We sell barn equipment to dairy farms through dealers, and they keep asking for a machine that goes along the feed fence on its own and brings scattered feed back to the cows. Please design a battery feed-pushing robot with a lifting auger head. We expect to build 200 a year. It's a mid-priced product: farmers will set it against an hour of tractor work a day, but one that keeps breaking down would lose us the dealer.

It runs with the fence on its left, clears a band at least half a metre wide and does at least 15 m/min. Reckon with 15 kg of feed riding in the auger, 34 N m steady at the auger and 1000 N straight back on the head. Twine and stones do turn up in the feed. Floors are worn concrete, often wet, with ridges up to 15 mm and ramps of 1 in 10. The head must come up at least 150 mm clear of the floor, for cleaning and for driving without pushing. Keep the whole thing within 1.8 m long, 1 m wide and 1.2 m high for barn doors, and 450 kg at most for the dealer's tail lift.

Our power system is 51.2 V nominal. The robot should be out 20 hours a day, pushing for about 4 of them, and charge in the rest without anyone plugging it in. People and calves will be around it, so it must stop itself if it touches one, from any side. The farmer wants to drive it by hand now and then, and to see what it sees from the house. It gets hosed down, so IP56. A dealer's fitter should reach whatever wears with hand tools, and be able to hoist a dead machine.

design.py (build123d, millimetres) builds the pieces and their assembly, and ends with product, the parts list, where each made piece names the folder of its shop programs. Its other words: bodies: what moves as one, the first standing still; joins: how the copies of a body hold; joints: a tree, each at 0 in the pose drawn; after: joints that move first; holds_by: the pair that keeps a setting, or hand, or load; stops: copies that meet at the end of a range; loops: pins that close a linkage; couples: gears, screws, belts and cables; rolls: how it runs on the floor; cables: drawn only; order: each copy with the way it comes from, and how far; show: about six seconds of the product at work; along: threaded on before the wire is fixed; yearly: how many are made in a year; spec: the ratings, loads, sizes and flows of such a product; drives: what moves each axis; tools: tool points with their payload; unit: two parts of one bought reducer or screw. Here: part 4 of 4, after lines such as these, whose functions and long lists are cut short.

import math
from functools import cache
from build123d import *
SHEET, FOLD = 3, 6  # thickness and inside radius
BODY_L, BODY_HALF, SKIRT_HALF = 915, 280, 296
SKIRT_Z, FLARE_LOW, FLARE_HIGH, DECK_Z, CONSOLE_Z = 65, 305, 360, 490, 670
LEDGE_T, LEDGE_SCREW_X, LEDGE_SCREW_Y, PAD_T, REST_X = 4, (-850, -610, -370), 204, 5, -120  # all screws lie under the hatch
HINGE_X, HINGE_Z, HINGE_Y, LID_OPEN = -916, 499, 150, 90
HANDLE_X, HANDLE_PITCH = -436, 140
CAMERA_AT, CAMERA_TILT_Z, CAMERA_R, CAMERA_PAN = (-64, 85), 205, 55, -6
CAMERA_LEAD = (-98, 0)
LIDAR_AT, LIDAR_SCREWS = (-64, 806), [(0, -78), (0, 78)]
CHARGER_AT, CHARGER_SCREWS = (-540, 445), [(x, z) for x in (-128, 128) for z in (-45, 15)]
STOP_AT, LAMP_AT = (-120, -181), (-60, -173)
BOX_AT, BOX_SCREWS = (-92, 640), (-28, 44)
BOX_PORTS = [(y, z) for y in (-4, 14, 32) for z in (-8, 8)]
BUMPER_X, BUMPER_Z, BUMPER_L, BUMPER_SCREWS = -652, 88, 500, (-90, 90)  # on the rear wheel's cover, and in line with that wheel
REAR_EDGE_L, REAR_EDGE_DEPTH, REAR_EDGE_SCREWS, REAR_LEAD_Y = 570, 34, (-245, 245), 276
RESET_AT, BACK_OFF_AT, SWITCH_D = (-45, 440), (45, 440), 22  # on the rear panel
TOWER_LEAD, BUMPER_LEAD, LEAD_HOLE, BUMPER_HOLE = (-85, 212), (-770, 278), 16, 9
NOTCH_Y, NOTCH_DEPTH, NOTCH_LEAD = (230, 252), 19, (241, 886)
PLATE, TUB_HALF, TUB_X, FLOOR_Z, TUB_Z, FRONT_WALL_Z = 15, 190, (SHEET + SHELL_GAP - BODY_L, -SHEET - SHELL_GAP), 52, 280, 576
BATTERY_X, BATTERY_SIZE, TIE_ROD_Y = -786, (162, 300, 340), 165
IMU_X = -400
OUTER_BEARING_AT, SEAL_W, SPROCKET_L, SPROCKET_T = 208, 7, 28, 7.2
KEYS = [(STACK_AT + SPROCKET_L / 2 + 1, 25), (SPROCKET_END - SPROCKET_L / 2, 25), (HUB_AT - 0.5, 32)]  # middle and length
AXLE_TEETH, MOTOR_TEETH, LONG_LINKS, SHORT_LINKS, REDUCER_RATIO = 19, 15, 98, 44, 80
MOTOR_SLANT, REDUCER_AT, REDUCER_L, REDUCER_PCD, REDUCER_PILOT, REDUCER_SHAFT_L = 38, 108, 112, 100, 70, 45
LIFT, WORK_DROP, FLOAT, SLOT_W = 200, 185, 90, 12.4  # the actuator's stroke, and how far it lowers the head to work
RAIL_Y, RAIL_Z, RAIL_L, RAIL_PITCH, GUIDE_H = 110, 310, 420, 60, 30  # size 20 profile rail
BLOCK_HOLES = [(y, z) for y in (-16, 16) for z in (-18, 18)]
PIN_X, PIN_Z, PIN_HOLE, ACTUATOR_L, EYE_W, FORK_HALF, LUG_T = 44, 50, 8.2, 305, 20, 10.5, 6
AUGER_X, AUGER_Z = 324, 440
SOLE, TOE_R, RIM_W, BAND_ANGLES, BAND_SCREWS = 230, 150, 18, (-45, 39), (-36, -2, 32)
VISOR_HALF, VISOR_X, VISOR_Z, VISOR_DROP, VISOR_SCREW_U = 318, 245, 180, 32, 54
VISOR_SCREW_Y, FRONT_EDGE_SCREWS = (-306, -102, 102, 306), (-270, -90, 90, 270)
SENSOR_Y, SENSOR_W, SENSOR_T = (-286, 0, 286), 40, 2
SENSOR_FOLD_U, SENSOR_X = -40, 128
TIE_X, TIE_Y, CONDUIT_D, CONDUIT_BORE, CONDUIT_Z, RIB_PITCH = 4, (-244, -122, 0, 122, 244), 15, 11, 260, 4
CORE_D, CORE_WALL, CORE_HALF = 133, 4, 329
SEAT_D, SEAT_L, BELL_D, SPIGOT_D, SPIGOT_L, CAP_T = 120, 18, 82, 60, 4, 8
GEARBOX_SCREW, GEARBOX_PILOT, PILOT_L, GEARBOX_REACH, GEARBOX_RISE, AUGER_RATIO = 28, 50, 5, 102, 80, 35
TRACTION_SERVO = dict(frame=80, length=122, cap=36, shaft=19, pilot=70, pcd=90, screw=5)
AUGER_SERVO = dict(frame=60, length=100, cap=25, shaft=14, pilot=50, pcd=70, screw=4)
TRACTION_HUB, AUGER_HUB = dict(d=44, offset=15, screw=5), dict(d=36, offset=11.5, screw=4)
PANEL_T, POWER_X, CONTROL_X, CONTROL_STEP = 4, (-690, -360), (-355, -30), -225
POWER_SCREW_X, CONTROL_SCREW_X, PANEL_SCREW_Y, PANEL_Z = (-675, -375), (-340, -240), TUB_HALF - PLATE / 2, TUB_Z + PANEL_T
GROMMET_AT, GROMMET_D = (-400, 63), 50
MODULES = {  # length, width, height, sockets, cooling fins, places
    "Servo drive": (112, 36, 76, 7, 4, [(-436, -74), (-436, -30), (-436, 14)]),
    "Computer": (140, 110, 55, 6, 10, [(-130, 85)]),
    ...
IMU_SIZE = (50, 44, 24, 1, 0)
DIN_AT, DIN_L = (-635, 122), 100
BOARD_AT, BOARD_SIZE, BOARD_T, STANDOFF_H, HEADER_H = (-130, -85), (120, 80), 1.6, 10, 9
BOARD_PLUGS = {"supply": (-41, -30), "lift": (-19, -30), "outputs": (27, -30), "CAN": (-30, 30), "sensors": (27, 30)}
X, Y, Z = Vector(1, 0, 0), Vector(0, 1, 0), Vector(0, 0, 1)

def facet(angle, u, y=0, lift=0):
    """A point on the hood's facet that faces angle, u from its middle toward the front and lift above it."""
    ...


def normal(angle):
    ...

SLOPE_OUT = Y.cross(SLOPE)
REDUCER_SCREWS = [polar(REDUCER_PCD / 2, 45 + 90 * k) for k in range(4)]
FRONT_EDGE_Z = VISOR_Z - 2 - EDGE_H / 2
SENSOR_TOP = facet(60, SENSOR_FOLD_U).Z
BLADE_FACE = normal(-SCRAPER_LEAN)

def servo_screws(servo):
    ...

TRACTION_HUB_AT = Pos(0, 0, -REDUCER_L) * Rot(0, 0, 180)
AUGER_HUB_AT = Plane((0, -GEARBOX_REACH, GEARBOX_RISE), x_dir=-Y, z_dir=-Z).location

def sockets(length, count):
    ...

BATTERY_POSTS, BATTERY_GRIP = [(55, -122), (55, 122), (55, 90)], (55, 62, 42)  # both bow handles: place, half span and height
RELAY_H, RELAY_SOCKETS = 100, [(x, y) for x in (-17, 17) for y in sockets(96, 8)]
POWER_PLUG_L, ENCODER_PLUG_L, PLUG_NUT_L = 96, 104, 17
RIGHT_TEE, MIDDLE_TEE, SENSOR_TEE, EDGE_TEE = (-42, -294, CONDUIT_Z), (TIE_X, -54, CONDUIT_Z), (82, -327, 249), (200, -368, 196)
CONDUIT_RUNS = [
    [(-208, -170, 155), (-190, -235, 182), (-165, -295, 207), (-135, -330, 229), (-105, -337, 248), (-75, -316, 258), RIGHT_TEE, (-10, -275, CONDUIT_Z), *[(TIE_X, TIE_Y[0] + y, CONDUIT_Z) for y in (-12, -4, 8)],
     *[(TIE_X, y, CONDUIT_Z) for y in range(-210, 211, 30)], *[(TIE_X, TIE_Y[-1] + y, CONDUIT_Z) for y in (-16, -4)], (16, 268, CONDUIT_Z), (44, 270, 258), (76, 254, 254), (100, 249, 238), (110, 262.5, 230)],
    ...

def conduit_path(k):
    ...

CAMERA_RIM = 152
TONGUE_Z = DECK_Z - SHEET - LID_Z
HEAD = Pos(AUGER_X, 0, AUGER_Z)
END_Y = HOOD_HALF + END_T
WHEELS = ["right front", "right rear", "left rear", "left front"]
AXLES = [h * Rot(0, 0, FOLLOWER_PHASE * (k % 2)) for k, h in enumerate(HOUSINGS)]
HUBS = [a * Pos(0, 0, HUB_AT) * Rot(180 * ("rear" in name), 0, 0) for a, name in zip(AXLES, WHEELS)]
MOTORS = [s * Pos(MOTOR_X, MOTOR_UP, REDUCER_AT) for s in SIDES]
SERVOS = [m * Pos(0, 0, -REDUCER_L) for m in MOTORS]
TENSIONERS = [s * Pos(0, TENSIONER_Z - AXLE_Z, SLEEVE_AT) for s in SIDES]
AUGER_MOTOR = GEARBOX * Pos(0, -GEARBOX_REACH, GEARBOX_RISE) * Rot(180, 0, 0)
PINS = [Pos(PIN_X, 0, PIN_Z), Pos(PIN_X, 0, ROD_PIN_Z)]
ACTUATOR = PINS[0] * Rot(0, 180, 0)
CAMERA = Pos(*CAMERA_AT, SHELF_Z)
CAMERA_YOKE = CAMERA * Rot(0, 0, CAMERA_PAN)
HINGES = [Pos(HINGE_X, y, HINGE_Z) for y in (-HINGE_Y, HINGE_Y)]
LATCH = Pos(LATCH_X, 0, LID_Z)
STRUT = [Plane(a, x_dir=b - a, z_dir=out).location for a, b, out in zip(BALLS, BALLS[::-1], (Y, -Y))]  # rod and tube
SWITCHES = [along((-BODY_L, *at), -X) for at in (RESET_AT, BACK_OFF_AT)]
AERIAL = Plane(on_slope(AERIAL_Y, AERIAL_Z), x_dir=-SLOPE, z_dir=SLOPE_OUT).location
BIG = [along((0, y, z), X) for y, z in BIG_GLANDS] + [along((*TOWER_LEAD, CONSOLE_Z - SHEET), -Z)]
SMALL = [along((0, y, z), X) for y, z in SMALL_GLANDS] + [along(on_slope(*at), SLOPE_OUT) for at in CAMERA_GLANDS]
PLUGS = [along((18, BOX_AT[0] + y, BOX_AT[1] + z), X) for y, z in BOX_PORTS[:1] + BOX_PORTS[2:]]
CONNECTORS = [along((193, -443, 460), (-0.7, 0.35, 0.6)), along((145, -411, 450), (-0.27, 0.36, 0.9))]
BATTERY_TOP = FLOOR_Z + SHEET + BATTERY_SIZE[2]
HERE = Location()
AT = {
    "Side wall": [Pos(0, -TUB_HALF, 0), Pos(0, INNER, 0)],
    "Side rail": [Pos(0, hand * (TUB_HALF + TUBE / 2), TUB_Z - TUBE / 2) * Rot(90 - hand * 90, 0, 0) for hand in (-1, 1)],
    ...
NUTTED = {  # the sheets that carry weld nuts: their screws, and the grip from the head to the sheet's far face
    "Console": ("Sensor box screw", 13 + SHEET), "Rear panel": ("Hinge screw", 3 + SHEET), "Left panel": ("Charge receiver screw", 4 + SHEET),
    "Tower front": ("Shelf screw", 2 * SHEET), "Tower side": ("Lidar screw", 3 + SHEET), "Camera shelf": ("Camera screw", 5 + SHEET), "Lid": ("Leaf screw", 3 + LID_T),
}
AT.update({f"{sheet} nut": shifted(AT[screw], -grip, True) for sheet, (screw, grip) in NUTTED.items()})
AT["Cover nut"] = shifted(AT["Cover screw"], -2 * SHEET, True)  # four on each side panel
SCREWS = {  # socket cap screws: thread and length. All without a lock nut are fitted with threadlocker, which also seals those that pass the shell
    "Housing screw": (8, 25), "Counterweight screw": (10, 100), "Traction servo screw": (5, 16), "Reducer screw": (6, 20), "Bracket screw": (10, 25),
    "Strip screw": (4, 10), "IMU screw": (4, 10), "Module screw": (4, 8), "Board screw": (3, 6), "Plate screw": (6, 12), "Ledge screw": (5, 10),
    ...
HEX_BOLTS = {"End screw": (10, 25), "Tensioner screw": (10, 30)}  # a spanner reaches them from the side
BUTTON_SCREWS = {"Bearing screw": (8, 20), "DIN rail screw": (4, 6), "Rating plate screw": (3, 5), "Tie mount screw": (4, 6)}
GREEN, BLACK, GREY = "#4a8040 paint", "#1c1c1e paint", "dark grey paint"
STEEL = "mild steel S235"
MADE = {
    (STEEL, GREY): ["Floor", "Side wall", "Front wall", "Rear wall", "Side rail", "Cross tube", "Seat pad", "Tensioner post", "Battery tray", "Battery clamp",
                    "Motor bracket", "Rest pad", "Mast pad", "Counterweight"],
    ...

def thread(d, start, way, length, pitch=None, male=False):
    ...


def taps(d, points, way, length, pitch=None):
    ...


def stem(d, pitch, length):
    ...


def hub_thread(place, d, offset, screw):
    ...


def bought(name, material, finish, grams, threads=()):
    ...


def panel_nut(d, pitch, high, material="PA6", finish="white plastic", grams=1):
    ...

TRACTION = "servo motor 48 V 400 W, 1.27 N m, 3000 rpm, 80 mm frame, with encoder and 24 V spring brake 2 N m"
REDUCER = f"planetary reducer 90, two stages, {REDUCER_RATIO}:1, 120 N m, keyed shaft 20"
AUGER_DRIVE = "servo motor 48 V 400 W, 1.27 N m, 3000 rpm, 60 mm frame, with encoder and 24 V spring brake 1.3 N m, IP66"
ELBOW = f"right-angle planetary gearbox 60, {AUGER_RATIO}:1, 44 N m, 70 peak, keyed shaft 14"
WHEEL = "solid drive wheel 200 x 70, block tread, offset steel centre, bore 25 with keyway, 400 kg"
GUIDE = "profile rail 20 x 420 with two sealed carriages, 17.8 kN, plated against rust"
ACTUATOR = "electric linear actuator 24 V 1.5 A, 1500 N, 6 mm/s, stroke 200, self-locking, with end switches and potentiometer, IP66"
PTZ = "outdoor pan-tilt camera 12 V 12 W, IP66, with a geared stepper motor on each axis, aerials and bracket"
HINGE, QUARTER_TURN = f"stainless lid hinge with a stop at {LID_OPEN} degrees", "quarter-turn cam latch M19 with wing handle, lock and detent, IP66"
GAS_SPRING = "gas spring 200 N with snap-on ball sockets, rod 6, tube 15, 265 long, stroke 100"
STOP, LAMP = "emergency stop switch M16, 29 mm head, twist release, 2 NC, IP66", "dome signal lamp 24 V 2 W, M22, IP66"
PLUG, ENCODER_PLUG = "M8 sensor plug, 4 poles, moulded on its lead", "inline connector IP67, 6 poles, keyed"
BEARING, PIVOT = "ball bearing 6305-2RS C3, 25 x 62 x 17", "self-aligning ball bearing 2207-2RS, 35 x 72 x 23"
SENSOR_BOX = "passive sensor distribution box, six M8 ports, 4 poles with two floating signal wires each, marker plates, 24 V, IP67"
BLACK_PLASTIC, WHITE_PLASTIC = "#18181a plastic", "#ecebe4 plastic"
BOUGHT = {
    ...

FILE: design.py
    "Lock washer": bought("spring lock washer M10, DIN 127 B, 10.2 x 18.1 x 2.2", "zinc steel", "zinc steel", 2.6),
    "Set screw": {"bought": "ISO4026 M6x10"}, "Tie rod": {"bought": "ROD M8x380"},
    "Jam nut": {"bought": "ISO4032 M8"}, "Latch washer": {"bought": "ISO7089 M4"},
    "Tie rod nut": {"bought": "ISO7040 M8"}, "Actuator nut": {"bought": "ISO7040 M8"},
    "Bearing inner ring": bought(BEARING, "bearing steel", "ground steel", 110), "Bearing outer ring": bought(BEARING, "bearing steel", "ground steel", 125),
    "Auger inner ring": bought(PIVOT, "bearing steel", "ground steel", 215), "Auger outer ring": bought(PIVOT, "bearing steel", "ground steel", 215),
    "End cap": bought("sealing end cap 65 x 8, nbr", "rubber NBR", "black rubber", 20),
    "Coupling": bought("curved-tooth overload coupling set to 70 N m, bores 14 and 20 with keyways, hardened hubs", "steel", "steel", 1100),
    "Coupling key": bought("parallel key DIN6885 A 6 x 6 x 22, steel C45", "steel C45", "steel", 6),
    "Shaft seal": bought("rotary shaft seal 32 x 62 x 7, type A, nbr", "rubber NBR", "black rubber", 20),
    **{name: bought(f"parallel key DIN6885 A 8 x 7 x {length}, steel C45", "steel C45", "steel", round(0.4 * length))
       for name, (_, length) in zip(("Drive key", "Sprocket key", "Wheel key"), KEYS)},
    "Axle sprocket": bought("sprocket 08B-1, 19 teeth, bore 25, keyway 8", "steel C45", "steel", 596),
    "Motor sprocket": bought("sprocket 08B-1, 15 teeth, bore 20, keyway 6", "steel C45", "steel", 341, [thread(6, axis * 22.5 + Z * SPROCKET_L / 2, -axis, 12.5) for axis in (X, Y)]),
    "Access plug": bought("sealing plug for a 10 mm hole", "rubber NBR", "black rubber", 0.5),
    **{f"{name} chain{part}": bought(f"roller chain 08B-1, simplex, {links} pitches", "steel", "grey steel", round(links * each))
       for name, links in (("Long", LONG_LINKS), ("Short", SHORT_LINKS)) for part, each in (("", 6.5), (" outer links", 2.4))},
    "Wheel centre": bought(WHEEL, "cast steel", "#d8dad0 paint", 3800), "Tyre": bought(WHEEL, "rubber NR", "black rubber", 750),
    "Traction servo": bought(TRACTION, "aluminium", "aluminium", 1500), "Traction rotor": bought(TRACTION, "steel", "steel", 600),
    "Traction encoder and brake": bought(TRACTION, "aluminium", BLACK, 600),
    "Reducer housing": bought(REDUCER, "steel", BLACK, 3100, taps(6, [(x, y, 0) for x, y in REDUCER_SCREWS], -Z, 14)
                              + taps(5, [(x, y, -REDUCER_L) for x, y in servo_screws(TRACTION_SERVO)], Z, 14)),
    "Reducer input": bought(REDUCER, "steel", "steel", 400, hub_thread(TRACTION_HUB_AT, **TRACTION_HUB)), "Reducer output": bought(REDUCER, "steel", "steel", 650),
    "Auger servo": bought(AUGER_DRIVE, "aluminium", "#c4c4c0 paint", 1100), "Auger rotor": bought(AUGER_DRIVE, "steel", "steel", 350),
    "Auger encoder": bought(AUGER_DRIVE, "aluminium", "#303034 paint", 150),
    "Gearbox flange": bought(ELBOW, "aluminium", BLACK, 200), "Gearbox ring": bought(ELBOW, "steel", "stainless steel", 700),
    "Gearbox elbow": bought(ELBOW, "aluminium", BLACK, 800, taps(4, [(x, y - GEARBOX_REACH, GEARBOX_RISE) for x, y in servo_screws(AUGER_SERVO)], -Z, 12)),
    "Gearbox output": bought(ELBOW, "steel", "steel", 380), "Gearbox input": bought(ELBOW, "steel", "steel", 300, hub_thread(AUGER_HUB_AT, **AUGER_HUB)),
    "Power connector": bought("inline connector IP68, 6 poles, 20 A, keyed", "PA6", BLACK_PLASTIC, 40),
    "Encoder connector": bought(ENCODER_PLUG, "PA6", BLACK_PLASTIC, 18), "Connector nut": bought(ENCODER_PLUG, "PA6", "#2f4fb4 plastic", 3),
    "Profile rail": bought(GUIDE, "bearing steel", "ground steel", 930),
    "Rail block": bought(GUIDE, "bearing steel", "ground steel", 300, taps(5, [(GUIDE_H, y, z) for y, z in BLOCK_HOLES], -X, 6)),
    "Actuator housing": bought(ACTUATOR, "aluminium", BLACK, 820), "Actuator rod": bought(ACTUATOR, "stainless steel", "chrome", 400),
    "Battery": bought("LiFePO4 battery 51.2 V 67 Ah, 100 A, in a steel case with two handles, with BMS protection, thermistor and heater", "steel", GREY, 34000),
    "Inertial unit": bought("inertial measurement unit 5 V 0.5 W, USB, IP67", "aluminium", "aluminium", 90),
    "Servo drive": bought("servo drive 48 V, 15 A, 30 A peak, CANopen, with two-channel STO input and soft start", "aluminium", BLACK, 400),
    "Computer": bought("fanless navigation computer 12 V 25 W, IP65", "aluminium", "aluminium", 1200),
    "Converter": bought("DC-DC converter module 36-72 V in, set to 24 V or 12 V, 120 W", "aluminium", "aluminium", 300),
    "Router": bought("4G and Wi-Fi router 12 V 4 W", "steel", BLACK, 220),
    "Gamepad receiver": bought("2.4 GHz gamepad receiver with an aerial socket, USB 5 V", "ABS", BLACK_PLASTIC, 15),
    "Fuse": bought("fuse 63 A 80 V in a covered holder", "PA6-GF30", BLACK_PLASTIC, 120),
    "Control fuse": bought("fuse 10 A 80 V in a covered holder", "PA6-GF30", BLACK_PLASTIC, 50),
    "Isolator": bought("battery isolator switch 60 V 200 A", "PA6-GF30", "#b02020 plastic", 250),
    "Contactor": bought("DC contactor 100 A with mirror contact, coil 24 V 3 W", "PA6-GF30", BLACK_PLASTIC, 430),
    "Distribution block": bought("two-pole distribution block 125 A with three fuses 20 A, covered", "PA6-GF30", "grey plastic", 220),
    "DIN rail": bought("top-hat rail EN 60715, 35 x 7.5 x 100", "steel", "zinc steel", 33),
    "Safety relay": bought("configurable two-channel safety relay 24 V 4 W, PL d, with inputs for four 8k2 safety edges, contactor feedback, reset and muting, and two separate STO outputs",
                           "PA6", "yellow plastic", 320),
    "Standoff": bought("male-female hexagon standoff M3 x 10 + 6, brass", "brass", "brass", 2, stem(3, 0.5, 6) + [thread(3, (0, 0, STANDOFF_H), -Z, 7)]),
    "Grommet": bought("rubber grommet for a 50 mm hole", "rubber EPDM", "black rubber", 8),
    "Lead grommet": bought("rubber grommet for a 16 mm hole, bore 8", "rubber EPDM", "black rubber", 2),
    "Notch grommet": bought("slide-in grommet for a notch 22 x 19, bore 8", "rubber EPDM", "black rubber", 3),
    "Camera base": bought(PTZ, "PC", WHITE_PLASTIC, 520), "Camera yoke": bought(PTZ, "PC", BLACK_PLASTIC, 170), "Camera ball": bought(PTZ, "PC", BLACK_PLASTIC, 210),
    "Lidar": bought("solid-state lidar 12 V 8 W, IP67", "aluminium", "#b8b8ba paint", 480),
    "Charge receiver": bought("wireless charge receiver 58.4 V 18 A, fused, IP67", "PC", BLACK_PLASTIC, 2200),
    "Bumper": bought(f"safety edge {BUMPER_L} long on an aluminium rail, 8k2", "aluminium", "#222224 plastic", 590, taps(5, [(0, y, 0) for y in BUMPER_SCREWS], X, 10)),
    "Rear edge": bought(f"safety edge {REAR_EDGE_L} long on an aluminium rail, through type without resistor, four-core lead", "aluminium", "#222224 plastic", 580,
                        taps(5, [(0, y, 0) for y in REAR_EDGE_SCREWS], X, 10)),
    "Reset button": bought("reset push button M22, 1 NO, IP66", "PA6", "#2f4fb4 plastic", 20, stem(SWITCH_D, 1.5, 14)),
    "Back-off switch": bought("key switch M22 with spring return, 2 NO, IP66", "zinc", "chrome", 50, stem(SWITCH_D, 1.5, 14)), "Switch nut": panel_nut(SWITCH_D, 1.5, 5),
    "Side plug": bought("sealing plug for a 4 mm hole", "rubber EPDM", "black rubber", 0.1),
    "Front edge": bought("safety edge 640 long on an aluminium rail, 8k2", "aluminium", "#28282a plastic", 600, taps(5, [(0, y, -3) for y in FRONT_EDGE_SCREWS], X, 10)),
    "Curved edge": bought("safety edge on an aluminium rail curved to R248, 8k2", "aluminium", "#28282a plastic", 350,
                          [thread(5, facet(a, 0, RIM_W / 2, SHEET), normal(a), 10) for a in BAND_SCREWS]),
    "Large gland": bought("cable gland M20 x 1.5 with a reducing seal for cable 5 to 9, nylon, IP68", "PA6", WHITE_PLASTIC, 11, stem(20, 1.5, 9)), "Large gland nut": panel_nut(20, 1.5, 6),
    "Small gland": bought("cable gland M12 x 1.5, nylon, IP68", "PA6", WHITE_PLASTIC, 4, stem(12, 1.5, 9)), "Small gland nut": panel_nut(12, 1.5, 5),
    "Stop button": bought(STOP, "PA6", "light grey plastic", 10, stem(16, 1, 12)), "Stop button head": bought(STOP, "PA6", "#b81c24 plastic", 6),
    "Stop button nut": panel_nut(16, 1, 4),
    "Lamp base": bought(LAMP, "PC", BLACK_PLASTIC, 45, stem(22, 1.5, 14)), "Lamp dome": bought(LAMP, "PC", "white plastic", 20), "Lamp nut": panel_nut(22, 1.5, 5),
    "Aerial": bought("hinged whip aerial for 4G and 2.4 GHz, two leads, with an M8 bulkhead stud", "ABS", BLACK_PLASTIC, 28, stem(8, 0.75, 10)),
    "Aerial nut": panel_nut(8, 0.75, 3, "brass", "brass"),
    "Sensor box": bought(SENSOR_BOX, "PBT-GF30", BLACK_PLASTIC, 90, taps(8, [(18, y, z) for y, z in BOX_PORTS], -X, 8, 1)),
    "Port marker": bought(SENSOR_BOX, "PA6", WHITE_PLASTIC, 0.1),
    "Plug nut": bought(PLUG, "brass", "nickel", 5, stem(8, 1, 6)), "Plug grip": bought(PLUG, "PVC", BLACK_PLASTIC, 4),
    "Sensor": bought("photoelectric obstacle sensor 24 V 0.5 W, IP67", "PBT-GF30", BLACK_PLASTIC, 20, taps(3, [(-9, y, 0) for y in (-12.7, 12.7)], -Z, 9)),
    "Conduit": bought("corrugated conduit 15 with taped branches", "PA6", "#202022 plastic", 110),  # bends by hand; drawn as it lies tied to the hood
    "Tie mount": bought("screw-down cable tie saddle", "PA6", WHITE_PLASTIC, 2), "Cable tie": bought("cable tie 4.8 wide", "PA6", WHITE_PLASTIC, 1),
    "Gamepad": bought("wireless gamepad 2.4 GHz with its own cells", "ABS", BLACK_PLASTIC, 190),
    "Lid seal": bought("soft closed-cell foam tape 10 x 6.4, 10 kPa at most when squeezed by a quarter, self-adhesive", "foam", "black rubber", 17),
    "Mast seal": bought("soft closed-cell foam tape 10 x 6, self-adhesive", "foam", "black rubber", 7),
    "Shell seal": bought("soft closed-cell foam tape 10 x 7.5, self-adhesive", "foam", "black rubber", 20),
    "Gas spring tube": bought(GAS_SPRING, STEEL, "black paint", 70), "Gas spring rod": bought(GAS_SPRING, "steel C35", "chrome", 36),
    "Ball stud": bought(GAS_SPRING, "zinc steel", "zinc steel", 6, stem(6, 1, 10)),
    "Hinge base": bought(HINGE, "stainless steel", "stainless steel", 70), "Hinge leaf": bought(HINGE, "stainless steel", "stainless steel", 40),
    "Handle": bought("bridge handle with brass inserts M5, 140 apart", "PA6-GF30", BLACK_PLASTIC, 55, taps(5, [(0, y, 0) for y in (-HANDLE_PITCH / 2, HANDLE_PITCH / 2)], Z, 11)),
    "Latch housing": bought(QUARTER_TURN, "zinc", "chrome", 35, stem(19, 1, 16)),
    "Latch spindle": bought(QUARTER_TURN, "zinc", "chrome", 85, [thread(4, (0, 0, TONGUE_Z - 3.8), Z, 11.8)]),
    "Latch tongue": bought("latch tongue 38 with ramps, square hole 7", "steel", "zinc steel", 40), "Latch nut": panel_nut(19, 1, 4, "steel", "zinc steel", 4),
}
PIECES = {**{name: {"folder": name.lower().replace(" ", "_"), "material": material, "finish": finish} for (material, finish), names in MADE.items() for name in names}, **BOUGHT}
PIECES["Floor"]["threads"] = taps(8, [(BATTERY_X, y, PLATE) for y in (-TIE_ROD_Y, TIE_ROD_Y)], -Z, PLATE)


def each(*names):
    """All copies of these pieces."""
    return [f"{name}-{k + 1}" for name in names for k in range(len(AT.get(name, [HERE])))]


def some(name, *indices):
    return [f"{name}-{k + 1}" for k in indices]


def nth(k, *names):
    return [f"{name}-{k + 1}" for name in names]


def way(place, sign=1):
    return [round(v * sign, 5) for v in Plane(place).z_dir]


def point(place, at=(0, 0, 0)):
    return [round(v, 2) for v in (place * Pos(*at)).position]


def put(names, source=Z, travel=60):
    return {"put": names, "from": list(source), "travel": travel}


def in_turn(names, source=Z, travel=60):
    return [put([name], source, travel) for name in names]


def by_way_of(names, *moves):
    return {"put": names, "path": [[round(v, 2) for v in move] for move in moves]}


def from_below(name, indices=None):
    """Fittings come up through the open bottom of the shell, between its ledges."""
    work = []
    for k in indices or range(len(AT[name])):
        place = AT[name][k]
        off = Plane(place).z_dir * 20
        work.append(by_way_of(nth(k, name), off, Vector(-90, 0, 480) - place.position - off, -Z * 450))
    return work


def axially(name, indices=None):
    """Screws, nuts and washers go in along their own axes; those that point one way share a step."""
    sets, length = {}, {**SCREWS, **HEX_BOLTS, **BUTTON_SCREWS}.get(name, (0, 14))[1]
    for k in indices or range(len(AT[name])):
        sets.setdefault(tuple(way(AT[name][k])), []).append(f"{name}-{k + 1}")
    return [put(names, source, length + 4) for source, names in sets.items()]


def aside(name, work, source=Z, travel=60):
    """Built as a group of its own, then put in."""
    return [{"group": name, "steps": work}, put([f"@{name}"], source, travel)]


def with_nuts(sheet):
    return [put([f"{sheet}-1"]), *axially(f"{sheet} nut")]


def rings(k):
    return nth(k, "Bearing inner ring", "Bearing outer ring")


def welds(first, *others):
    return [[first, other, "weld"] for other in others]


AXLE_END = ("End washer", "Lock washer", "End screw")


def wheel_body(k):
    driven = k % 2 == 0
    return (nth(k, "Axle", "Bearing spacer", "Short spacer", "Axle sprocket", "Sprocket key", "Wheel key", "Wheel centre", "Tyre")
            + [name for part in ("Bearing inner ring", *AXLE_END) for name in some(part, 2 * k, 2 * k + 1)]
            + (nth(4 + k // 2, "Axle sprocket") + nth(k // 2, "Drive key") if driven else nth(k // 2, "Long spacer")))


def wheel_steps(k):
    """Each axle is built on the bench with its sprockets, and goes in and comes out from the side as one cartridge."""
    out, inward, driven = way(AXLES[k]), way(AXLES[k], -1), k % 2 == 0
    radial = list(Plane(AXLES[k]).x_dir)
    cartridge = [put(nth(k, "Axle housing")), put(rings(2 * k), out, 30), put(nth(k, "Shaft seal"), out, 15), put(nth(k, "Axle"), out, 135),
                 put(nth(k, "Bearing spacer"), inward, 110), put(rings(2 * k + 1), inward, 85), put(nth(k, "Short spacer"), inward, 70)]
    for key_copy, n in [(nth(k, "Sprocket key"), k)] + [(nth(k // 2, "Drive key"), 4 + k // 2)] * driven:
        cartridge += [put(key_copy, radial, 10), put(nth(n, "Axle sprocket"), inward, 70)]
    if not driven:
        cartridge += [put(nth(k // 2, "Long spacer"), inward, 70)]
    cartridge += [step for name in AXLE_END for step in axially(name, [2 * k])]
    work = aside(f"cartridge {k + 1}", cartridge, out, 145) + axially("Housing screw", range(4 * k, 4 * k + 4))
    work += [put(nth(k, "Wheel key"), radial, 10), put(nth(k, "Wheel centre", "Tyre"), out, 90)]
    return work + [step for name in AXLE_END for step in axially(name, [2 * k + 1])]


def motor_steps(k):
    out, inward, four = way(MOTORS[k]), way(MOTORS[k], -1), range(4 * k, 4 * k + 4)
    unit = [put(nth(k, "Reducer housing", "Reducer input", "Reducer output")), put(nth(k, "Traction servo", "Traction encoder and brake", "Traction rotor"), inward, 40),
            *axially("Traction servo screw", four), put(nth(k, "Hub screw"), Z, 60), *axially("Access plug", [k]),
            put(nth(k, "Motor bracket"), out, 140), *axially("Reducer screw", four),
            put(nth(k, "Motor sprocket"), out, 40), *axially("Set screw", (2 * k, 2 * k + 1))]
    return aside(f"gearmotor {k + 1}", unit, Z, 260)


def tensioner_steps(k):
    out = Vector(way(TENSIONERS[k]))
    return [*aside(f"roller {k + 1}", [put(nth(k, "Tensioner sleeve")), put(nth(k, "Chain tensioner"), out, 40), put(nth(k, "Tensioner circlip"), out, 10)], Z, 150),
            *axially("Tensioner washer", [k]), *axially("Tensioner screw", [k])]


def on_plate(name, span):
    """Indices of the copies that stand on the plate of that span."""
    return [k for k, place in enumerate(AT[name]) if span[0] < place.position.X < span[1]]


def module_steps(span):
    return [put([copy for name in MODULES for copy in some(name, *on_plate(name, span))]), *axially("Module screw", on_plate("Module screw", span))]


TUB_STEPS = [put(["Floor-1"]), put(each("Tensioner post")), *in_turn(each("Side wall", "Front wall", "Rear wall", "Battery tray", "Cross tube"), Z, 250),
             put(["Side rail-1"], -Y), put(["Side rail-2"], Y), put(each("Seat pad", "Rest pad")), put(each("Mast pad"), X),
             by_way_of(each("Wear strip"), Z * 150, X * 20, Z * 150), *axially("Strip screw"), put(["Counterweight-1"], -Y), put(["Counterweight-2"], Y), *axially("Counterweight screw")]
POWER_STEPS = [put(["Power plate-1"]), put(["Grommet-1"]), *module_steps(POWER_X), put(["DIN rail-1"]), *axially("DIN rail screw"), put(["Safety relay-1"], Z, 20)]
CONTROL_STEPS = [put(["Control plate-1"]), *module_steps(CONTROL_X), *axially("Standoff"), put(["Controller board-1"]), *axially("Board screw")]

SHELL_STEPS = [  # MIG seams, ground flush; the shell is coated before its fittings go on
    *with_nuts("Console"), put(["Right panel-1"], -Y), *aside("rear panel", with_nuts("Rear panel"), -X), *aside("left panel", with_nuts("Left panel"), Y),
    *axially("Cover nut"),
    put(["Ledge-1"], Y, 120), put(["Ledge-2"], -Y, 120), put(["Rear ledge-1"], -Z, 240), put(["Deck lug-1"], Y),
    put(each("Long coaming")), put(each("Short coaming")), put(["Wheel guard-1"], -Y), put(["Wheel guard-2"], Y),
    *aside("tower front", with_nuts("Tower front"), Z, 320), put(["Tower back-1"], Z, 320), *aside("tower side", with_nuts("Tower side"), Y), put(["Tower frame-1"]),
    put(["Lead grommet-1"], Y, 10), put(["Notch grommet-1"], X, 10), put(["Rating plate-1"], -Y), *axially("Rating plate screw"),
    *[step for k, out in ((0, -Y), (1, Y)) for step in
      aside(f"wheel cover {k + 1}", [put(nth(k, "Wheel cover")), put(nth(k, "Bumper"), out), *axially("Bumper screw", (2 * k, 2 * k + 1))], out)],
    *axially("Cover screw"), put(["Charge receiver-1", "Lidar-1"], Y), *axially("Charge receiver screw"), *axially("Lidar screw"),
    put(each("Rear edge", "Reset button", "Back-off switch"), -X), *axially("Rear edge screw"), put(each("Switch nut"), X, 30), put(["Side plug-1"], -Y, 10),
    *axially("Large gland", (0, 1)), *from_below("Large gland", [2]), *axially("Small gland"),
    put(each("Stop button", "Stop button head")), put(each("Lamp base", "Lamp dome")), put(["Aerial-1"], SLOPE_OUT, 20),
    *from_below("Large gland nut", (0, 1)), put(["Large gland nut-3"], Z, 240), *from_below("Small gland nut"), put(["Stop button nut-1", "Lamp nut-1"], -Z, 40),
    *from_below("Aerial nut"), put(each("Sensor box", "Port marker"), X), *axially("Sensor box screw"), *[put(nth(k, "Plug nut", "Plug grip"), X, 20) for k in range(len(PLUGS))],
    *axially("Ball stud", [0])]
MAST_STEPS = [put(["Mast plate-1"]), put(each("Mast lug", "Lifting lug"), X), put(each("Profile rail"), X), *axially("Rail screw"),
              put(some("Rail block", 0, 1), Z, 230), put(some("Rail block", 2, 3), Z, 110), *axially("Rail stop"),
              put(each("Carriage plate"), X), *axially("Block screw")]
AUGER_STEPS = [put(["Auger shaft-1"]), put(["Auger disc-1"], -Y, 110), put(["Auger disc-2"], Y, 80), put(["Core tube-1"], -Y, 2 * CORE_HALF + 20),
               *[put([name], -Y, 2 * CORE_HALF + 20) for name in each("Flight")],
               put(nth(0, "Auger inner ring", "Auger outer ring"), -Y, 110), put(nth(1, "Auger inner ring", "Auger outer ring"), Y, 40),
               by_way_of(["Coupling key-1"], X * 10, -Y * 80), put(["Coupling-1"], -Y, 80), put(["Auger bearing housing-1"], -Y, 110)]
HEAD_STEPS = [
    put(["Hood-1"]), put(["Right plate-1"], -Y), put(["Left plate-1"], Y), put(["Plate rim-1"], -Y), put(["Edge band-1"], X), put(each("Head arm", "Rod lug"), -X),
    {"group": "auger", "steps": AUGER_STEPS}, by_way_of(["@auger"], Y * (SPIGOT_L + 0.5), normal(-45) * 500), *axially("Bearing washer"), *axially("Bearing screw"),
    put(["Bearing shim-1"], Y), put(["Tail housing-1"], Y), *axially("Tail screw"), put(["End cap-1"], Y, 15),
    put(each("Gearbox flange", "Gearbox ring", "Gearbox elbow", "Gearbox output", "Gearbox input"), -Y, 45),
    *[by_way_of(some("Gearbox screw", *pair), -Y * 29, X * aside_by) for pair, aside_by in (((0, 1), -60), ((2, 3), 60))],
    put(each("Auger servo", "Auger encoder", "Auger rotor"), Z, 40), *axially("Auger servo screw"), put(["Auger hub screw-1"], X, 50), *axially("Access plug", [2]),
    *aside("scraper", [put(["Scraper backing-1"]), *in_turn(each("Scraper", "Scraper bar"), BLADE_FACE), *axially("Scraper screw")], normal(270), 120), *axially("Backing screw"),
    put(["Curved edge-1"], X), *axially("Curved edge screw"),
    *aside("visor", [put(["Visor-1"]), put(["Front edge-1"], X), *axially("Front edge screw")], normal(60)), *axially("Visor washer"), *axially("Visor screw"),
    *[step for k in range(len(SENSOR_Y)) for step in
      aside(f"sensor {k + 1}", [put(nth(k, "Sensor bracket")), put(nth(k, "Sensor"), -Y, 45), *axially("Sensor screw", (2 * k, 2 * k + 1))], normal(60))],
    *axially("Foot washer"), *axially("Foot screw"), put(each("Tie mount")), *axially("Tie mount screw"), put(["Conduit-1"], Z, 140),
    {"put": each("Cable tie"), "in_place": "tied"}]
LID_STEPS = [*with_nuts("Lid"), put(["Lid lug-1"], -Z), put(["Lid seal-1"], -Z), put(["Handle-1"]), *axially("Handle washer"), *axially("Handle screw"),
             put(each("Latch housing", "Latch spindle")), put(["Latch nut-1"], -Z, 35), put(["Latch tongue-1"], -Z, 15), *axially("Latch washer"), *axially("Latch screw"),
             *[put(nth(k, "Hinge base", "Hinge leaf"), -X) for k in (0, 1)], *axially("Leaf screw"),
             *axially("Ball stud", [1]), put(each("Gas spring tube", "Gas spring rod"), -Y, 12)]
ORDER = [
    *TUB_STEPS, *[step for k in range(4) for step in wheel_steps(k)], put(["Inertial unit-1"], Z, 250), *axially("IMU screw"),
    *[{"put": nth(k, "Long chain", "Long chain outer links"), "in_place": "wound"} for k in (0, 1)], *tensioner_steps(0), *tensioner_steps(1),
    *motor_steps(0), *motor_steps(1), *axially("Bracket washer"), *axially("Bracket screw"),
    *[{"put": nth(k, "Short chain", "Short chain outer links"), "in_place": "wound"} for k in (0, 1)],
    *aside("control", CONTROL_STEPS, Z, 320), *aside("power", POWER_STEPS, Z, 320), *axially("Plate screw"),
    *aside("mast", MAST_STEPS, X), *axially("Mast washer"), *axially("Mast screw"),
    put(each("Actuator housing", "Actuator rod"), X), *axially("Actuator bolt"), *axially("Actuator nut", [0]),
    *aside("head", HEAD_STEPS, X, 120), put(each("Arm shim"), Z, 160), *axially("Arm screw"),
    *axially("Lift sleeve"), *axially("Lift washer"), *axially("Rod bolt"), *axially("Actuator nut", [1]),
    *axially("Tie rod"), put(each("Jam nut"), Z, 380),
    put(["Shell seal-1"], Z, 320), put(["Mast seal-1"], Z, 320),
    {"group": "shell", "steps": SHELL_STEPS}, by_way_of(["@shell"], X * 2.5, Z * 640),
    *axially("Ledge screw"), put(["Battery-1"], Z, 460), put(["Battery clamp-1"], Z, 120), put(each("Tie rod nut"), Z, 30),
    put(["Power connector-1"], -Y, 30), put(each("Encoder connector", "Connector nut"), -X, 30),
    put(["Tower cap-1"]), *axially("Cap screw"), *aside("shelf", with_nuts("Camera shelf"), X), *axially("Shelf screw"),
    put(["Lead grommet-2"], Z, 10), put(each("Camera base", "Camera yoke", "Camera ball")), *axially("Camera screw"),
    {"group": "lid", "steps": LID_STEPS},
    by_way_of(["@lid"], Y * 10, -X * 11, Z * 120), *axially("Hinge screw"),  # a fitter hangs it open and then snaps the gas spring on
    by_way_of(["Gamepad-1"], Z * 10, -X * 150)]


def lead(d, finish, *stops):
    """stops: a body's name for the points after it, a point, or a point and the way that the lead runs there."""
    route, body = [], "frame"
    for stop in stops:
        if isinstance(stop, str):
            body = stop
        else:
            route.append((body, Vector(*stop[0]), Vector(*stop[1])) if len(stop) == 2 else (body, Vector(*stop), None))
    through = []
    for k, (body, at, heading) in enumerate(route):
        heading = heading or route[min(k + 1, len(route) - 1)][1] - route[max(k - 1, 0)][1]
        through.append([body, [round(v, 1) for v in at], [round(v, 3) for v in heading.normalized()]])
    return {"d": d, "finish": finish, "through": through}


def socket(name, n, k=0):
    length, _, height, count, _, places = MODULES[name]
    return (places[k][0] + sockets(length, count)[n], places[k][1], PANEL_Z + height + 6)


RELAY_PORTS = ["coil 1", "mirror 1", "right edge", "reset", "back off", "left and rear edges", "auger STO", "spare",
               "coil 2", "mirror 2", "wheel STO", "switched 24 V", "status", "supply", "stop", "head edges"]


def relay(port):
    x, y = RELAY_SOCKETS[RELAY_PORTS.index(port)]
    return (DIN_AT[0] + x, DIN_AT[1] + y, PANEL_Z + RELAY_H + 6)


def board(name):
    return (BOARD_AT[0] + BOARD_PLUGS[name][0], BOARD_AT[1] + BOARD_PLUGS[name][1], PANEL_Z + STANDOFF_H + BOARD_T + HEADER_H)


def post(n):
    return (BATTERY_X + BATTERY_POSTS[n][0], BATTERY_POSTS[n][1], BATTERY_TOP + 14)


def up(at):
    return (at, tuple(Z))


def down(at):
    return (at, tuple(-Z))


def jumper(d, finish, a, b, top=430):
    """A lead that arches from one socket to another."""
    return lead(d, finish, up(a), ((a[0] + b[0]) / 2, (a[1] + b[1]) / 2, top), down(b))


def through_gland(place, high):
    """Two points in line with a gland's bore, from inside the shell outward."""
    return [(point(place, (0, 0, z)), way(place)) for z in (-14, high + 2)]


def in_line(place, length):
    return [(point(place, (0, 0, z)), way(place, -1)) for z in (length - 5, 5)]


def motor_lead(k, n, d):
    """From a drive through the grommet to the power and brake socket (n = 1) or the encoder socket (n = 2) of a traction servo."""
    servo, sign = TRACTION_SERVO, 2 * n - 3
    end = point(SERVOS[k], (-servo["frame"] / 2 - 9, 8 * sign, -servo["length"] - 22))
    x, y, toward = GROMMET_AT[0] + 7 * sign, GROMMET_AT[1] + 8 - 16 * k, 1 - 2 * k
    return lead(d, RUBBER, up(socket("Servo drive", n, k)), (x, (y + socket("Servo drive", n, k)[1]) / 2, 445), down((x, y, 330)), down((x, y, 272)),
                (x + 10 * toward, (y + end[1]) / 2, end[2] + 30), (end, (toward, 0, 0)))


def bumper_lead(hand, port):
    x, y = BUMPER_LEAD
    return lead(4, RUBBER, ((x, hand * (SKIRT_HALF + SHEET), BUMPER_Z), (0, -hand, 0)), up((x, hand * y, BUMPER_Z + SKIRT_HALF - y)),
                up((x, hand * y, 250)), up((x, hand * y, 305)), (x + 70, hand * 195, 375), (-660, 70 + hand * 100, 465), down(relay(port)))


def switch_lead(k, port):
    """From the rear panel over the battery."""
    start = point(SWITCHES[k], (0, 0, -24))
    return lead(4, RUBBER, (start, tuple(X)), (-850, start[1] * 0.7, 462), (-720, 60 + 20 * k, 468), down(relay(port)))


def head_point(at):
    return point(HEAD, at)


def in_conduit(run, start, end=None):
    """Points along one run of the conduit, between two of its stations."""
    path = conduit_path(run)
    a, b = (min(range(501), key=lambda k: (path @ (k / 500) - Vector(at)).length) / 500 for at in (start, end or CONDUIT_RUNS[run][-1]))
    count = max(2, round((b - a) * path.length / 30))
    return [(head_point(path @ u), tuple(path % u)) for u in (a + (b - a) * k / count for k in range(count + 1))]


RUBBER, RED = "black rubber", "red rubber"
TOWER_FOOT = [up((*TOWER_LEAD, 630)), up((*TOWER_LEAD, 700))]
SPLICE, TRUNK_SPLIT = (60, 44, 616), (-85, -130, 560)
PIGTAIL = [(at, (1, 2, 2)) for at in ((-198, 10, 735), (-186, 34, 759))]

# Rails. 51.2 V, 63 A: battery, fuse, isolator, two contactors in series, distribution block (10 mm2); from there by 20 A fuses to three servo drives (2 x 2.5 mm2).
# 24 V, 5 A: converter 1, fed from the isolator by the 10 A fuse; for the controller board, safety relay, contactor coils, lamp and hood sensors.
# 24 V, switched by the safety relay: the board's outputs for all three brakes, and its bridge for the lift.
# 12 V, 10 A: converter 2, on the same fuse; for the computer with its lidar, the router and the camera. USB feeds the inertial unit and gamepad receiver.
# Traction servos: drives 1 and 2, each by a motor lead and an encoder lead through the grommet; the brakes' cores run in the motor leads.
# Auger servo: drive 3, by a motor and brake lead and an encoder lead through the large glands and the inline connectors.
# Lift and its potentiometer: from the board through a small gland. Hood sensors and edges: through the conduit to the sensor box; from there the sensors go
#   to the board, and both wires of each edge, floating, to the safety relay. The left edge's loop runs through the rear edge and back, and ends in the left edge's resistor.
# The stop button and the five safety edges open the safety relay. It drops both contactors, the STO inputs of all drives, the brakes and the lift,
#   and resets only if both mirror contacts have closed; after the stop button, only by the reset button. While the back-off key is held, it mutes
#   the one edge that is pressed and frees wheels and lift; the auger's drive has an STO output of its own, which stays off. CAN runs from the computer by the drives to the board.
CABLES = [
    jumper(7, RED, post(0), socket("Fuse", 0), 455), jumper(7, RED, socket("Fuse", 1), socket("Isolator", 0), 395),
    jumper(7, RED, socket("Isolator", 2), socket("Contactor", 0), 395), jumper(7, RED, socket("Contactor", 3), socket("Contactor", 0, 1), 380),
    jumper(7, RED, socket("Contactor", 3, 1), socket("Distribution block", 0), 405), jumper(7, RUBBER, post(1), socket("Distribution block", 1), 460),
    *[jumper(8, RUBBER, socket("Distribution block", 2 + k), socket("Servo drive", 0, k), 440 - 12 * k) for k in range(3)],
    jumper(4, RED, socket("Isolator", 1), socket("Control fuse", 0), 410),
    *[jumper(4, RED, socket("Control fuse", 1 + k), socket("Converter", 0, k), 460) for k in (0, 1)],
    *[jumper(4, RUBBER, socket("Distribution block", 5), socket("Converter", 1, k), 425 + 10 * k) for k in (0, 1)],
    jumper(5, RUBBER, socket("Converter", 2), board("supply"), 400), jumper(5, RUBBER, socket("Converter", 3), relay("supply"), 450),
    jumper(5, RUBBER, socket("Converter", 2, 1), socket("Computer", 0), 380), jumper(4, RUBBER, socket("Converter", 3, 1), socket("Router", 0), 365),
    *[jumper(4, RUBBER, relay(f"{port} {k + 1}"), socket("Contactor", n, k)) for k in (0, 1) for n, port in ((1, "coil"), (2, "mirror"))],
    *[jumper(4, RUBBER, relay(f"{axis} STO"), socket("Servo drive", 6, k), 440 + 6 * k) for k, axis in enumerate(("wheel", "wheel", "auger"))],
    jumper(6, RUBBER, relay("switched 24 V"), board("outputs"), 465), jumper(4, RUBBER, relay("status"), board("sensors"), 470),
    switch_lead(0, "reset"), switch_lead(1, "back off"),
    jumper(5, RUBBER, socket("Computer", 1), socket("Router", 3), 380), jumper(4, RUBBER, socket("Computer", 2), socket("Gamepad receiver", 0), 390),
    jumper(4, RUBBER, socket("Computer", 3), socket("Servo drive", 4, 2), 440),
    *[jumper(4, RUBBER, socket("Servo drive", 5, k + 1), socket("Servo drive", 4, k), 395) for k in (0, 1)], jumper(4, RUBBER, socket("Servo drive", 5), board("CAN")),
    *[jumper(4, RUBBER, board("outputs"), socket("Servo drive", 3, k), 445) for k in range(3)],
    *[motor_lead(k, n, d) for k in (0, 1) for n, d in ((1, 8), (2, 6))],
    lead(4, RUBBER, up((IMU_X, 0, FLOOR_Z + IMU_SIZE[2] + 6)), up((IMU_X, 10, 150)), up((*GROMMET_AT, 265)), up((*GROMMET_AT, 340)), (-270, 70, 410), down(socket("Computer", 4))),
    lead(8, RUBBER, ((CHARGER_AT[0], BODY_HALF + 3, CHARGER_AT[1]), (0, -1, 0)), ((CHARGER_AT[0], 255, CHARGER_AT[1]), (0, -1, 0)), (-680, 110, 458), down(post(2))),
    bumper_lead(-1, "right edge"), bumper_lead(1, "left and rear edges"),
    lead(4, RUBBER, ((-BODY_L, REAR_LEAD_Y, BUMPER_Z), tuple(X)), ((BUMPER_LEAD[0] - 25, REAR_LEAD_Y + 2, BUMPER_Z - 2), tuple(X)), ((BUMPER_LEAD[0], SKIRT_HALF + SHEET, BUMPER_Z - 2), tuple(Y))),
    lead(4, RUBBER, down((*STOP_AT, CONSOLE_Z - 34)), (-220, -100, 500), (-330, 0, 455), (-540, 110, 445), down(relay("stop"))),
    lead(4, RUBBER, down((*LAMP_AT, CONSOLE_Z - 14)), (-80, -145, 480), down(board("outputs"))),
    *[lead(3, RUBBER, (point(AERIAL, (0, 0, -10)), way(AERIAL, -1)), (-215, -180, z), (-250, end[1] - 45, z - 70), down(end))
      for z, end in ((490, socket("Router", 1)), (482, socket("Gamepad receiver", 1)))],
    lead(6, "white rubber", up(TRUNK_SPLIT), *through_gland(SMALL[0], 23), (42, -172, 640), (26, -156, 642), ((9, BOX_AT[0] - 50, BOX_AT[1]), (0, 1, 0))),
    lead(4, RUBBER, down(TRUNK_SPLIT), down(board("sensors"))), lead(4, RUBBER, down(TRUNK_SPLIT), (-180, -60, 470), (-330, 30, 462), (-540, 125, 452), down(relay("head edges"))),
    lead(5, RUBBER, up(board("lift")), (-170, 40, 450), (-160, 170, 480), (-70, 218, 480), *through_gland(SMALL[1], 23), (44, 245, 492), (48, 300, 508), up((48, 328, 524)),
         (48, 295, 541), (48, 240, 548), (46, 170, 550), (36, 105, 546), down((20, 68, 500)), down((20, 68, 250)), down((PIN_X, 44, PIN_Z + 102))),
    lead(8, RUBBER, up(socket("Servo drive", 1, 2)), (-330, -90, 450), (-130, -210, 590), *through_gland(BIG[0], 30), (64, -256, 640), (97, -292, 630), (112, -338, 606),
         (107, -376, 556), "power connector", in_line(CONNECTORS[0], POWER_PLUG_L)[0]),
    lead(8, RUBBER, "power connector", in_line(CONNECTORS[0], POWER_PLUG_L)[1], (235, -454, 440), "head", up((288.5, -452, 540)), up((289, -452, 624))),
    lead(6, RUBBER, up(socket("Servo drive", 2, 2)), (-320, -100, 440), (-120, -215, 560), *through_gland(BIG[1], 30), (60, -254, 606), (88, -290, 610), (102, -335, 596),
         (109, -365, 568), "encoder connector", in_line(CONNECTORS[1], ENCODER_PLUG_L)[0]),
    lead(6, RUBBER, "encoder connector", in_line(CONNECTORS[1], ENCODER_PLUG_L)[1], (205, -428, 412), "head", up((287, -436, 545)), up((289, -436, 624))),
    *[lead(d, "white rubber", up(start), (-215, 0, 500), *through_gland(place, 23), (-228 - back, -22, 670), (-208 - back, -8, 715), PIGTAIL[0])
      for d, start, place, back in ((4, socket("Router", 2), SMALL[2], 0), (3.5, socket("Converter", 3, 1), SMALL[3], 7))],
    lead(12, "white rubber", *PIGTAIL),  # moulded joint of the camera's network and supply leads
    lead(6, "white rubber", PIGTAIL[1], up(point(CAMERA, (*CAMERA_LEAD, -8))), up(point(CAMERA, (*CAMERA_LEAD, 66)))),
    lead(8, RUBBER, up(socket("Computer", 5)), (-85, 120, 500), *TOWER_FOOT, (-65, 232, 850), *[((x, *NOTCH_LEAD), tuple(X)) for x in (-24, 2)], (24, 264, 868), (18, 292, 820), (8, 288, 784),
         ((LIDAR_AT[0] + 54, 276, 772), (-1, 0, 0))),
    *[lead(3.5, RUBBER, (point(plug, (0, 0, 38)), (1, 0, 0)), tuple(Vector(point(plug, (0, 0, 58))) + Y * 12), (72 - 4 * k, -18, 640 + 4 * k), (62 - k, 22, 644 + k), down(SPLICE)) for k, plug in enumerate(PLUGS)],
    lead(10, RUBBER, down(SPLICE), (60, 32, 592), (58, -4, 586), (46, -48, 572), down((26, -68, 525)), down((26, -68, 490)), ((48, -68, 465), (1, 0, 0)),  # a loop for the lift
         "head", (84, -122, 556), *in_conduit(0, CONDUIT_RUNS[0][0], RIGHT_TEE)),
    *[lead(3.5, RUBBER, "head", *route, head_point((SENSOR_X - 11, y - 16, SENSOR_TOP - 6))) for y, route in zip(SENSOR_Y, (
        in_conduit(2, RIGHT_TEE, SENSOR_TEE) + in_conduit(3, SENSOR_TEE)[1:], in_conduit(0, RIGHT_TEE, MIDDLE_TEE) + in_conduit(1, MIDDLE_TEE)[1:], in_conduit(0, RIGHT_TEE)))],
    lead(3.5, RUBBER, "head", *in_conduit(2, RIGHT_TEE), head_point((VISOR_X + 18, -VISOR_HALF - 2, FRONT_EDGE_Z))),
    lead(3.5, RUBBER, "head", *in_conduit(2, RIGHT_TEE, EDGE_TEE), head_point(facet(BAND_ANGLES[1], 0, -END_Y - 12, 18))),
]

HEAD_BODY = each(
    "Hood", "Right plate", "Left plate", "Plate rim", "Edge band", "Curved edge", "Curved edge screw", "Head arm", "Rod lug", "Scraper", "Scraper bar", "Scraper screw",
    "Visor", "Visor washer", "Visor screw", "Front edge", "Front edge screw", "Sensor bracket", "Sensor", "Sensor screw", "Foot washer", "Foot screw", "Tie mount",
    "Tie mount screw", "Cable tie", "Conduit", "Auger bearing housing", "Bearing washer", "Bearing screw", "Gearbox flange", "Gearbox ring", "Gearbox elbow", "Gearbox screw", "Auger servo",
    "Auger encoder", "Auger servo screw", "Rail block", "Carriage plate", "Block screw", "Arm shim", "Arm screw", "Bearing shim",
    "Scraper backing", "Backing screw", "Tail housing", "Tail screw", "End cap", "Auger outer ring",
) + ["Access plug-3"]
HANDS = ("right", "left")
WHEEL_RATIO = REDUCER_RATIO * AXLE_TEETH / MOTOR_TEETH


def hinge(name, on, place, axis, **more):
    return {"name": name, "type": "hinge", "on": on, "moves": name, "at": point(place), "axis": list(axis), **more}


product = {
    "name": "Barn feed-pushing robot with a lifting auger",
    "yearly": 200,
    "pieces": PIECES,
    "bodies": {
        "frame": ["Floor-1"],
        "head": HEAD_BODY,
        "lift rod": each("Actuator rod", "Lift sleeve", "Lift washer", "Rod bolt") + ["Actuator nut-2"],
        "auger": each("Core tube", "Auger shaft", "Auger disc", "Flight", "Auger inner ring", "Coupling", "Coupling key", "Gearbox output"),
        "auger rotor": each("Auger rotor", "Gearbox input", "Auger hub screw"),
        **{f"{name} wheel": wheel_body(k) for k, name in enumerate(WHEELS)},
        **{f"{hand} pinion": nth(k, "Reducer output", "Motor sprocket") + some("Set screw", 2 * k, 2 * k + 1) for k, hand in enumerate(HANDS)},
        **{f"{hand} rotor": nth(k, "Traction rotor", "Reducer input", "Hub screw") for k, hand in enumerate(HANDS)},
        "power connector": ["Power connector-1"],
        "encoder connector": each("Encoder connector", "Connector nut"),
        "pan": ["Camera yoke-1"],
        "tilt": ["Camera ball-1"],
        **{f"{hand} roller": nth(k, "Chain tensioner") for k, hand in enumerate(HANDS)},
        "lid": each("Lid", "Lid nut", "Lid lug", "Lid seal", "Hinge leaf", "Leaf screw", "Handle", "Handle washer", "Handle screw", "Latch housing", "Latch nut") + ["Ball stud-2"],
        "spring rod": ["Gas spring rod-1"],
        "spring tube": ["Gas spring tube-1"],
        "latch": each("Latch spindle", "Latch tongue", "Latch washer", "Latch screw"),
    },
    "joins": [  # all welds are MIG fillets or corner seams
        *welds("Floor-1", *each("Side wall", "Front wall", "Rear wall", "Battery tray", "Tensioner post")),
        *[[f"Side rail-{k // len(LEDGE_SCREW_X) + 1}", pad, "weld"] for k, pad in enumerate(each("Seat pad"))],
        *[[*nth(k, "Side rail", "Rest pad"), "weld"] for k in (0, 1)], *welds("Front wall-1", *each("Mast pad")),
        *[j for k in (0, 1) for j in welds(f"Side wall-{k + 1}", f"Side rail-{k + 1}", *each("Front wall", "Rear wall", "Cross tube"))],
        *[j for k, panel in enumerate(each("Right panel", "Left panel")) for j in welds(panel, "Console-1", "Rear panel-1", *nth(k, "Ledge", "Long coaming", "Wheel guard"))],
        *[j for k, end in enumerate(each("Rear panel", "Console")) for j in welds(end, *each("Ledge")) + welds(f"Short coaming-{k + 1}", end, *each("Long coaming"))],
        *welds("Rear ledge-1", *each("Rear panel", "Ledge")), *welds("Right panel-1", "Deck lug-1"), *welds("Lid-1", "Lid lug-1"),
        *[[nut, f"{sheet}-1", "weld"] for sheet in NUTTED for nut in each(f"{sheet} nut")],
        *[[nut, panel, "weld"] for nut, panel in zip(each("Cover nut"), 4 * ["Right panel-1"] + 4 * ["Left panel-1"])],
        *welds("Console-1", "Tower front-1", "Tower side-1", "Tower back-1"), *welds("Tower front-1", "Tower side-1", "Tower back-1", "Tower frame-1"),
        *welds("Tower side-1", "Tower back-1", "Tower frame-1"), *welds("Mast plate-1", *each("Mast lug", "Lifting lug")),
        *welds("Hood-1", *each("Right plate", "Left plate", "Head arm", "Rod lug")), *welds("Right plate-1", "Plate rim-1", "Edge band-1"),
        *welds("Auger shaft-1", *each("Auger disc")), *welds("Core tube-1", *each("Auger disc", "Flight")), *[[a, b, "weld"] for a, b in zip(each("Flight"), each("Flight")[1:])],
        *[[f"Bearing inner ring-{k + 1}", shaft, "press"] for k, shaft in enumerate(some("Axle", 0, 0, 1, 1, 2, 2, 3, 3))],
        *[[f"Bearing outer ring-{2 * k + 1}", seat, "press"] for k, seat in enumerate(each("Axle housing"))],
        *[[hub, "Auger shaft-1", "press"] for hub in each("Auger inner ring", "Coupling")], ["End cap-1", "Tail housing-1", "press"], ["Side plug-1", "Right panel-1", "press"],
        *[[*nth(k, "Shaft seal", "Axle housing"), "press"] for k in range(4)],
        *[[*nth(k, "Traction rotor", "Reducer input"), "clamp"] for k in (0, 1)], ["Auger rotor-1", "Gearbox input-1", "clamp"],
        *[[plug, case, "press"] for plug, case in zip(each("Access plug"), each("Reducer housing", "Gearbox elbow"))],
        ["Safety relay-1", "DIN rail-1", "snap"], *[[*nth(k, "Tensioner circlip", "Tensioner sleeve"), "snap"] for k in (0, 1)], ["Gamepad-1", "Console-1", "rests"],
        ["Lid seal-1", "Lid-1", "glue"], ["Shell seal-1", "Side rail-1", "glue"], ["Mast seal-1", "Front wall-1", "glue"],
        *[[tie, "Conduit-1", "tie"] for tie in each("Cable tie")], *[[*nth(k, "Cable tie", "Tie mount"), "linked"] for k in range(len(TIE_Y))],
    ],
    "joints": [
        {"name": "lift", "type": "slide", "on": "frame", "moves": "lift rod", "at": point(PINS[1]), "axis": [0, 0, 1], "range": [-WORK_DROP, 0]},
        {"name": "float", "type": "slide", "on": "lift rod", "moves": "head", "at": point(PINS[1]), "axis": [0, 0, 1], "range": [0, FLOAT], "after": {"lift": -WORK_DROP},
         "holds_by": "load"},  # the floor lifts the head by its skids, and it falls back on the sleeves
        hinge("auger", "head", HEAD, -Y), hinge("auger rotor", "head", AUGER_MOTOR, Z),
        *[hinge(f"{name} wheel", "frame", hub, Y) for name, hub in zip(WHEELS, HUBS)],
        *[hinge(f"{hand} {part}", "frame", motor, Y) for hand, motor in zip(HANDS, MOTORS) for part in ("pinion", "rotor")],
        hinge("pan", "frame", CAMERA * Pos(0, 0, CAMERA_RIM), Z, range=[-175, 175]),
        hinge("tilt", "pan", CAMERA * Pos(0, 0, CAMERA_TILT_Z), -Plane(CAMERA_YOKE).y_dir, range=[-10, 80]),
        hinge("lid", "frame", HINGES[0], -Y, range=[0, LID_OPEN], after={"latch": 90}, holds_by=["Gas spring tube-1", "Gas spring rod-1"]),
        hinge("spring rod", "frame", STRUT[0], Y),
        {"name": "spring tube", "type": "slide", "on": "spring rod", "moves": "spring tube", "at": point(STRUT[1]), "axis": list(Plane(STRUT[0]).x_dir), "range": [-5, 95]},
        hinge("latch", "lid", LATCH, Z, range=[0, 90], holds_by=["Latch housing-1", "Latch spindle-1"]),
        *[hinge(f"{hand} roller", "frame", roller, Y) for hand, roller in zip(HANDS, TENSIONERS)],  # idlers
        # The inline connectors dangle in their leads, free in every direction
        *[hinge(f"{name} connector", "frame", place, way(place), slack=True) for name, place in zip(("power", "encoder"), CONNECTORS)],
    ],
    "loops": [{"between": ["spring tube", "lid"], "at": point(STRUT[1]), "axis": [0, 1, 0]}],
    "stops": [{"joint": "lid", "at": LID_OPEN, "between": ["Hinge leaf-1", "Hinge base-1"]},
              *[{"joint": "float", "at": at, "between": ["Rod lug-1", "Lift sleeve-1"]} for at in (0, FLOAT)]],
    "couples": [
        {"follows": "auger rotor", "drive": "auger", "ratio": AUGER_RATIO, "between": ["Gearbox input-1", "Gearbox output-1"], "unit": True},
        *[couple for k, hand in enumerate(HANDS) for couple in (
            {"follows": f"{WHEELS[2 * k + 1]} wheel", "drive": f"{WHEELS[2 * k]} wheel", "between": some("Axle sprocket", 2 * k + 1, 2 * k), "belt": f"Long chain-{k + 1}"},
            {"follows": f"{hand} pinion", "drive": f"{WHEELS[2 * k]} wheel", "between": [f"Motor sprocket-{k + 1}", f"Axle sprocket-{k + 5}"], "belt": f"Short chain-{k + 1}"},
            {"follows": f"{hand} rotor", "drive": f"{hand} pinion", "ratio": REDUCER_RATIO, "between": nth(k, "Reducer input", "Reducer output"), "unit": True})],
    ],
    "drives": [  # 3000 rpm servos; gearing is taken as 88% efficient. The controller holds the traction servos to 2420 rpm, 0.25 m/s, so that it stops within 17 on a wet floor
        *[{"joint": f"{WHEELS[2 * k]} wheel", "by": nth(k, "Traction servo", "Traction rotor"), "rated": 113, "peak": 150, "speed": round(14520 / WHEEL_RATIO, 1), "brake": True} for k in (0, 1)],
        {"joint": "auger", "by": ["Auger servo-1", "Auger rotor-1"], "rated": 39, "peak": 70, "speed": 18000 // AUGER_RATIO, "brake": True},  # the coupling slips at the peak
        {"joint": "lift", "by": ["Actuator housing-1", "Actuator rod-1"], "rated": 1500, "peak": 1500, "speed": 6, "brake": True},  # its screw locks itself
        {"joint": "pan", "by": ["Camera base-1", "Camera yoke-1"], "rated": 0.2, "peak": 0.3, "speed": 60},
        {"joint": "tilt", "by": ["Camera yoke-1", "Camera ball-1"], "rated": 0.1, "peak": 0.2, "speed": 40},
    ],
    "tools": [{"on": "Core tube-1", "at": [AUGER_X, 0, AUGER_Z], "payload_kg": 15}],  # feed that rides in the flights
    "rolls": {"along": [1, 0, 0], "wheels": [[f"{name} wheel", f"Tyre-{k + 1}"] for k, name in enumerate(WHEELS)]},
    "cables": CABLES,
    "order": ORDER,
    "show": [
        {"move": {"pan": -60, "tilt": 25}, "seconds": 0.8},
        {"move": {"lift": -WORK_DROP, "pan": 70, "tilt": -10, "auger": 180}, "seconds": 1.4},
        {"move": {"roll": 700, "auger": 1620}, "seconds": 2.9, "steady": True},
        {"move": {"lift": 0, "pan": 0, "tilt": 0, "auger": 1800}, "seconds": 1.4},
    ],
    "spec": {"grams": 450000, "volts": 51.2, "ip": 56, "run_hours": 20,
             "loads": [{"on": "Hood-1", "newtons": 1000, "way": [-1, 0, 0]}, {"joint": "auger", "newton_metres": 34}]},
}
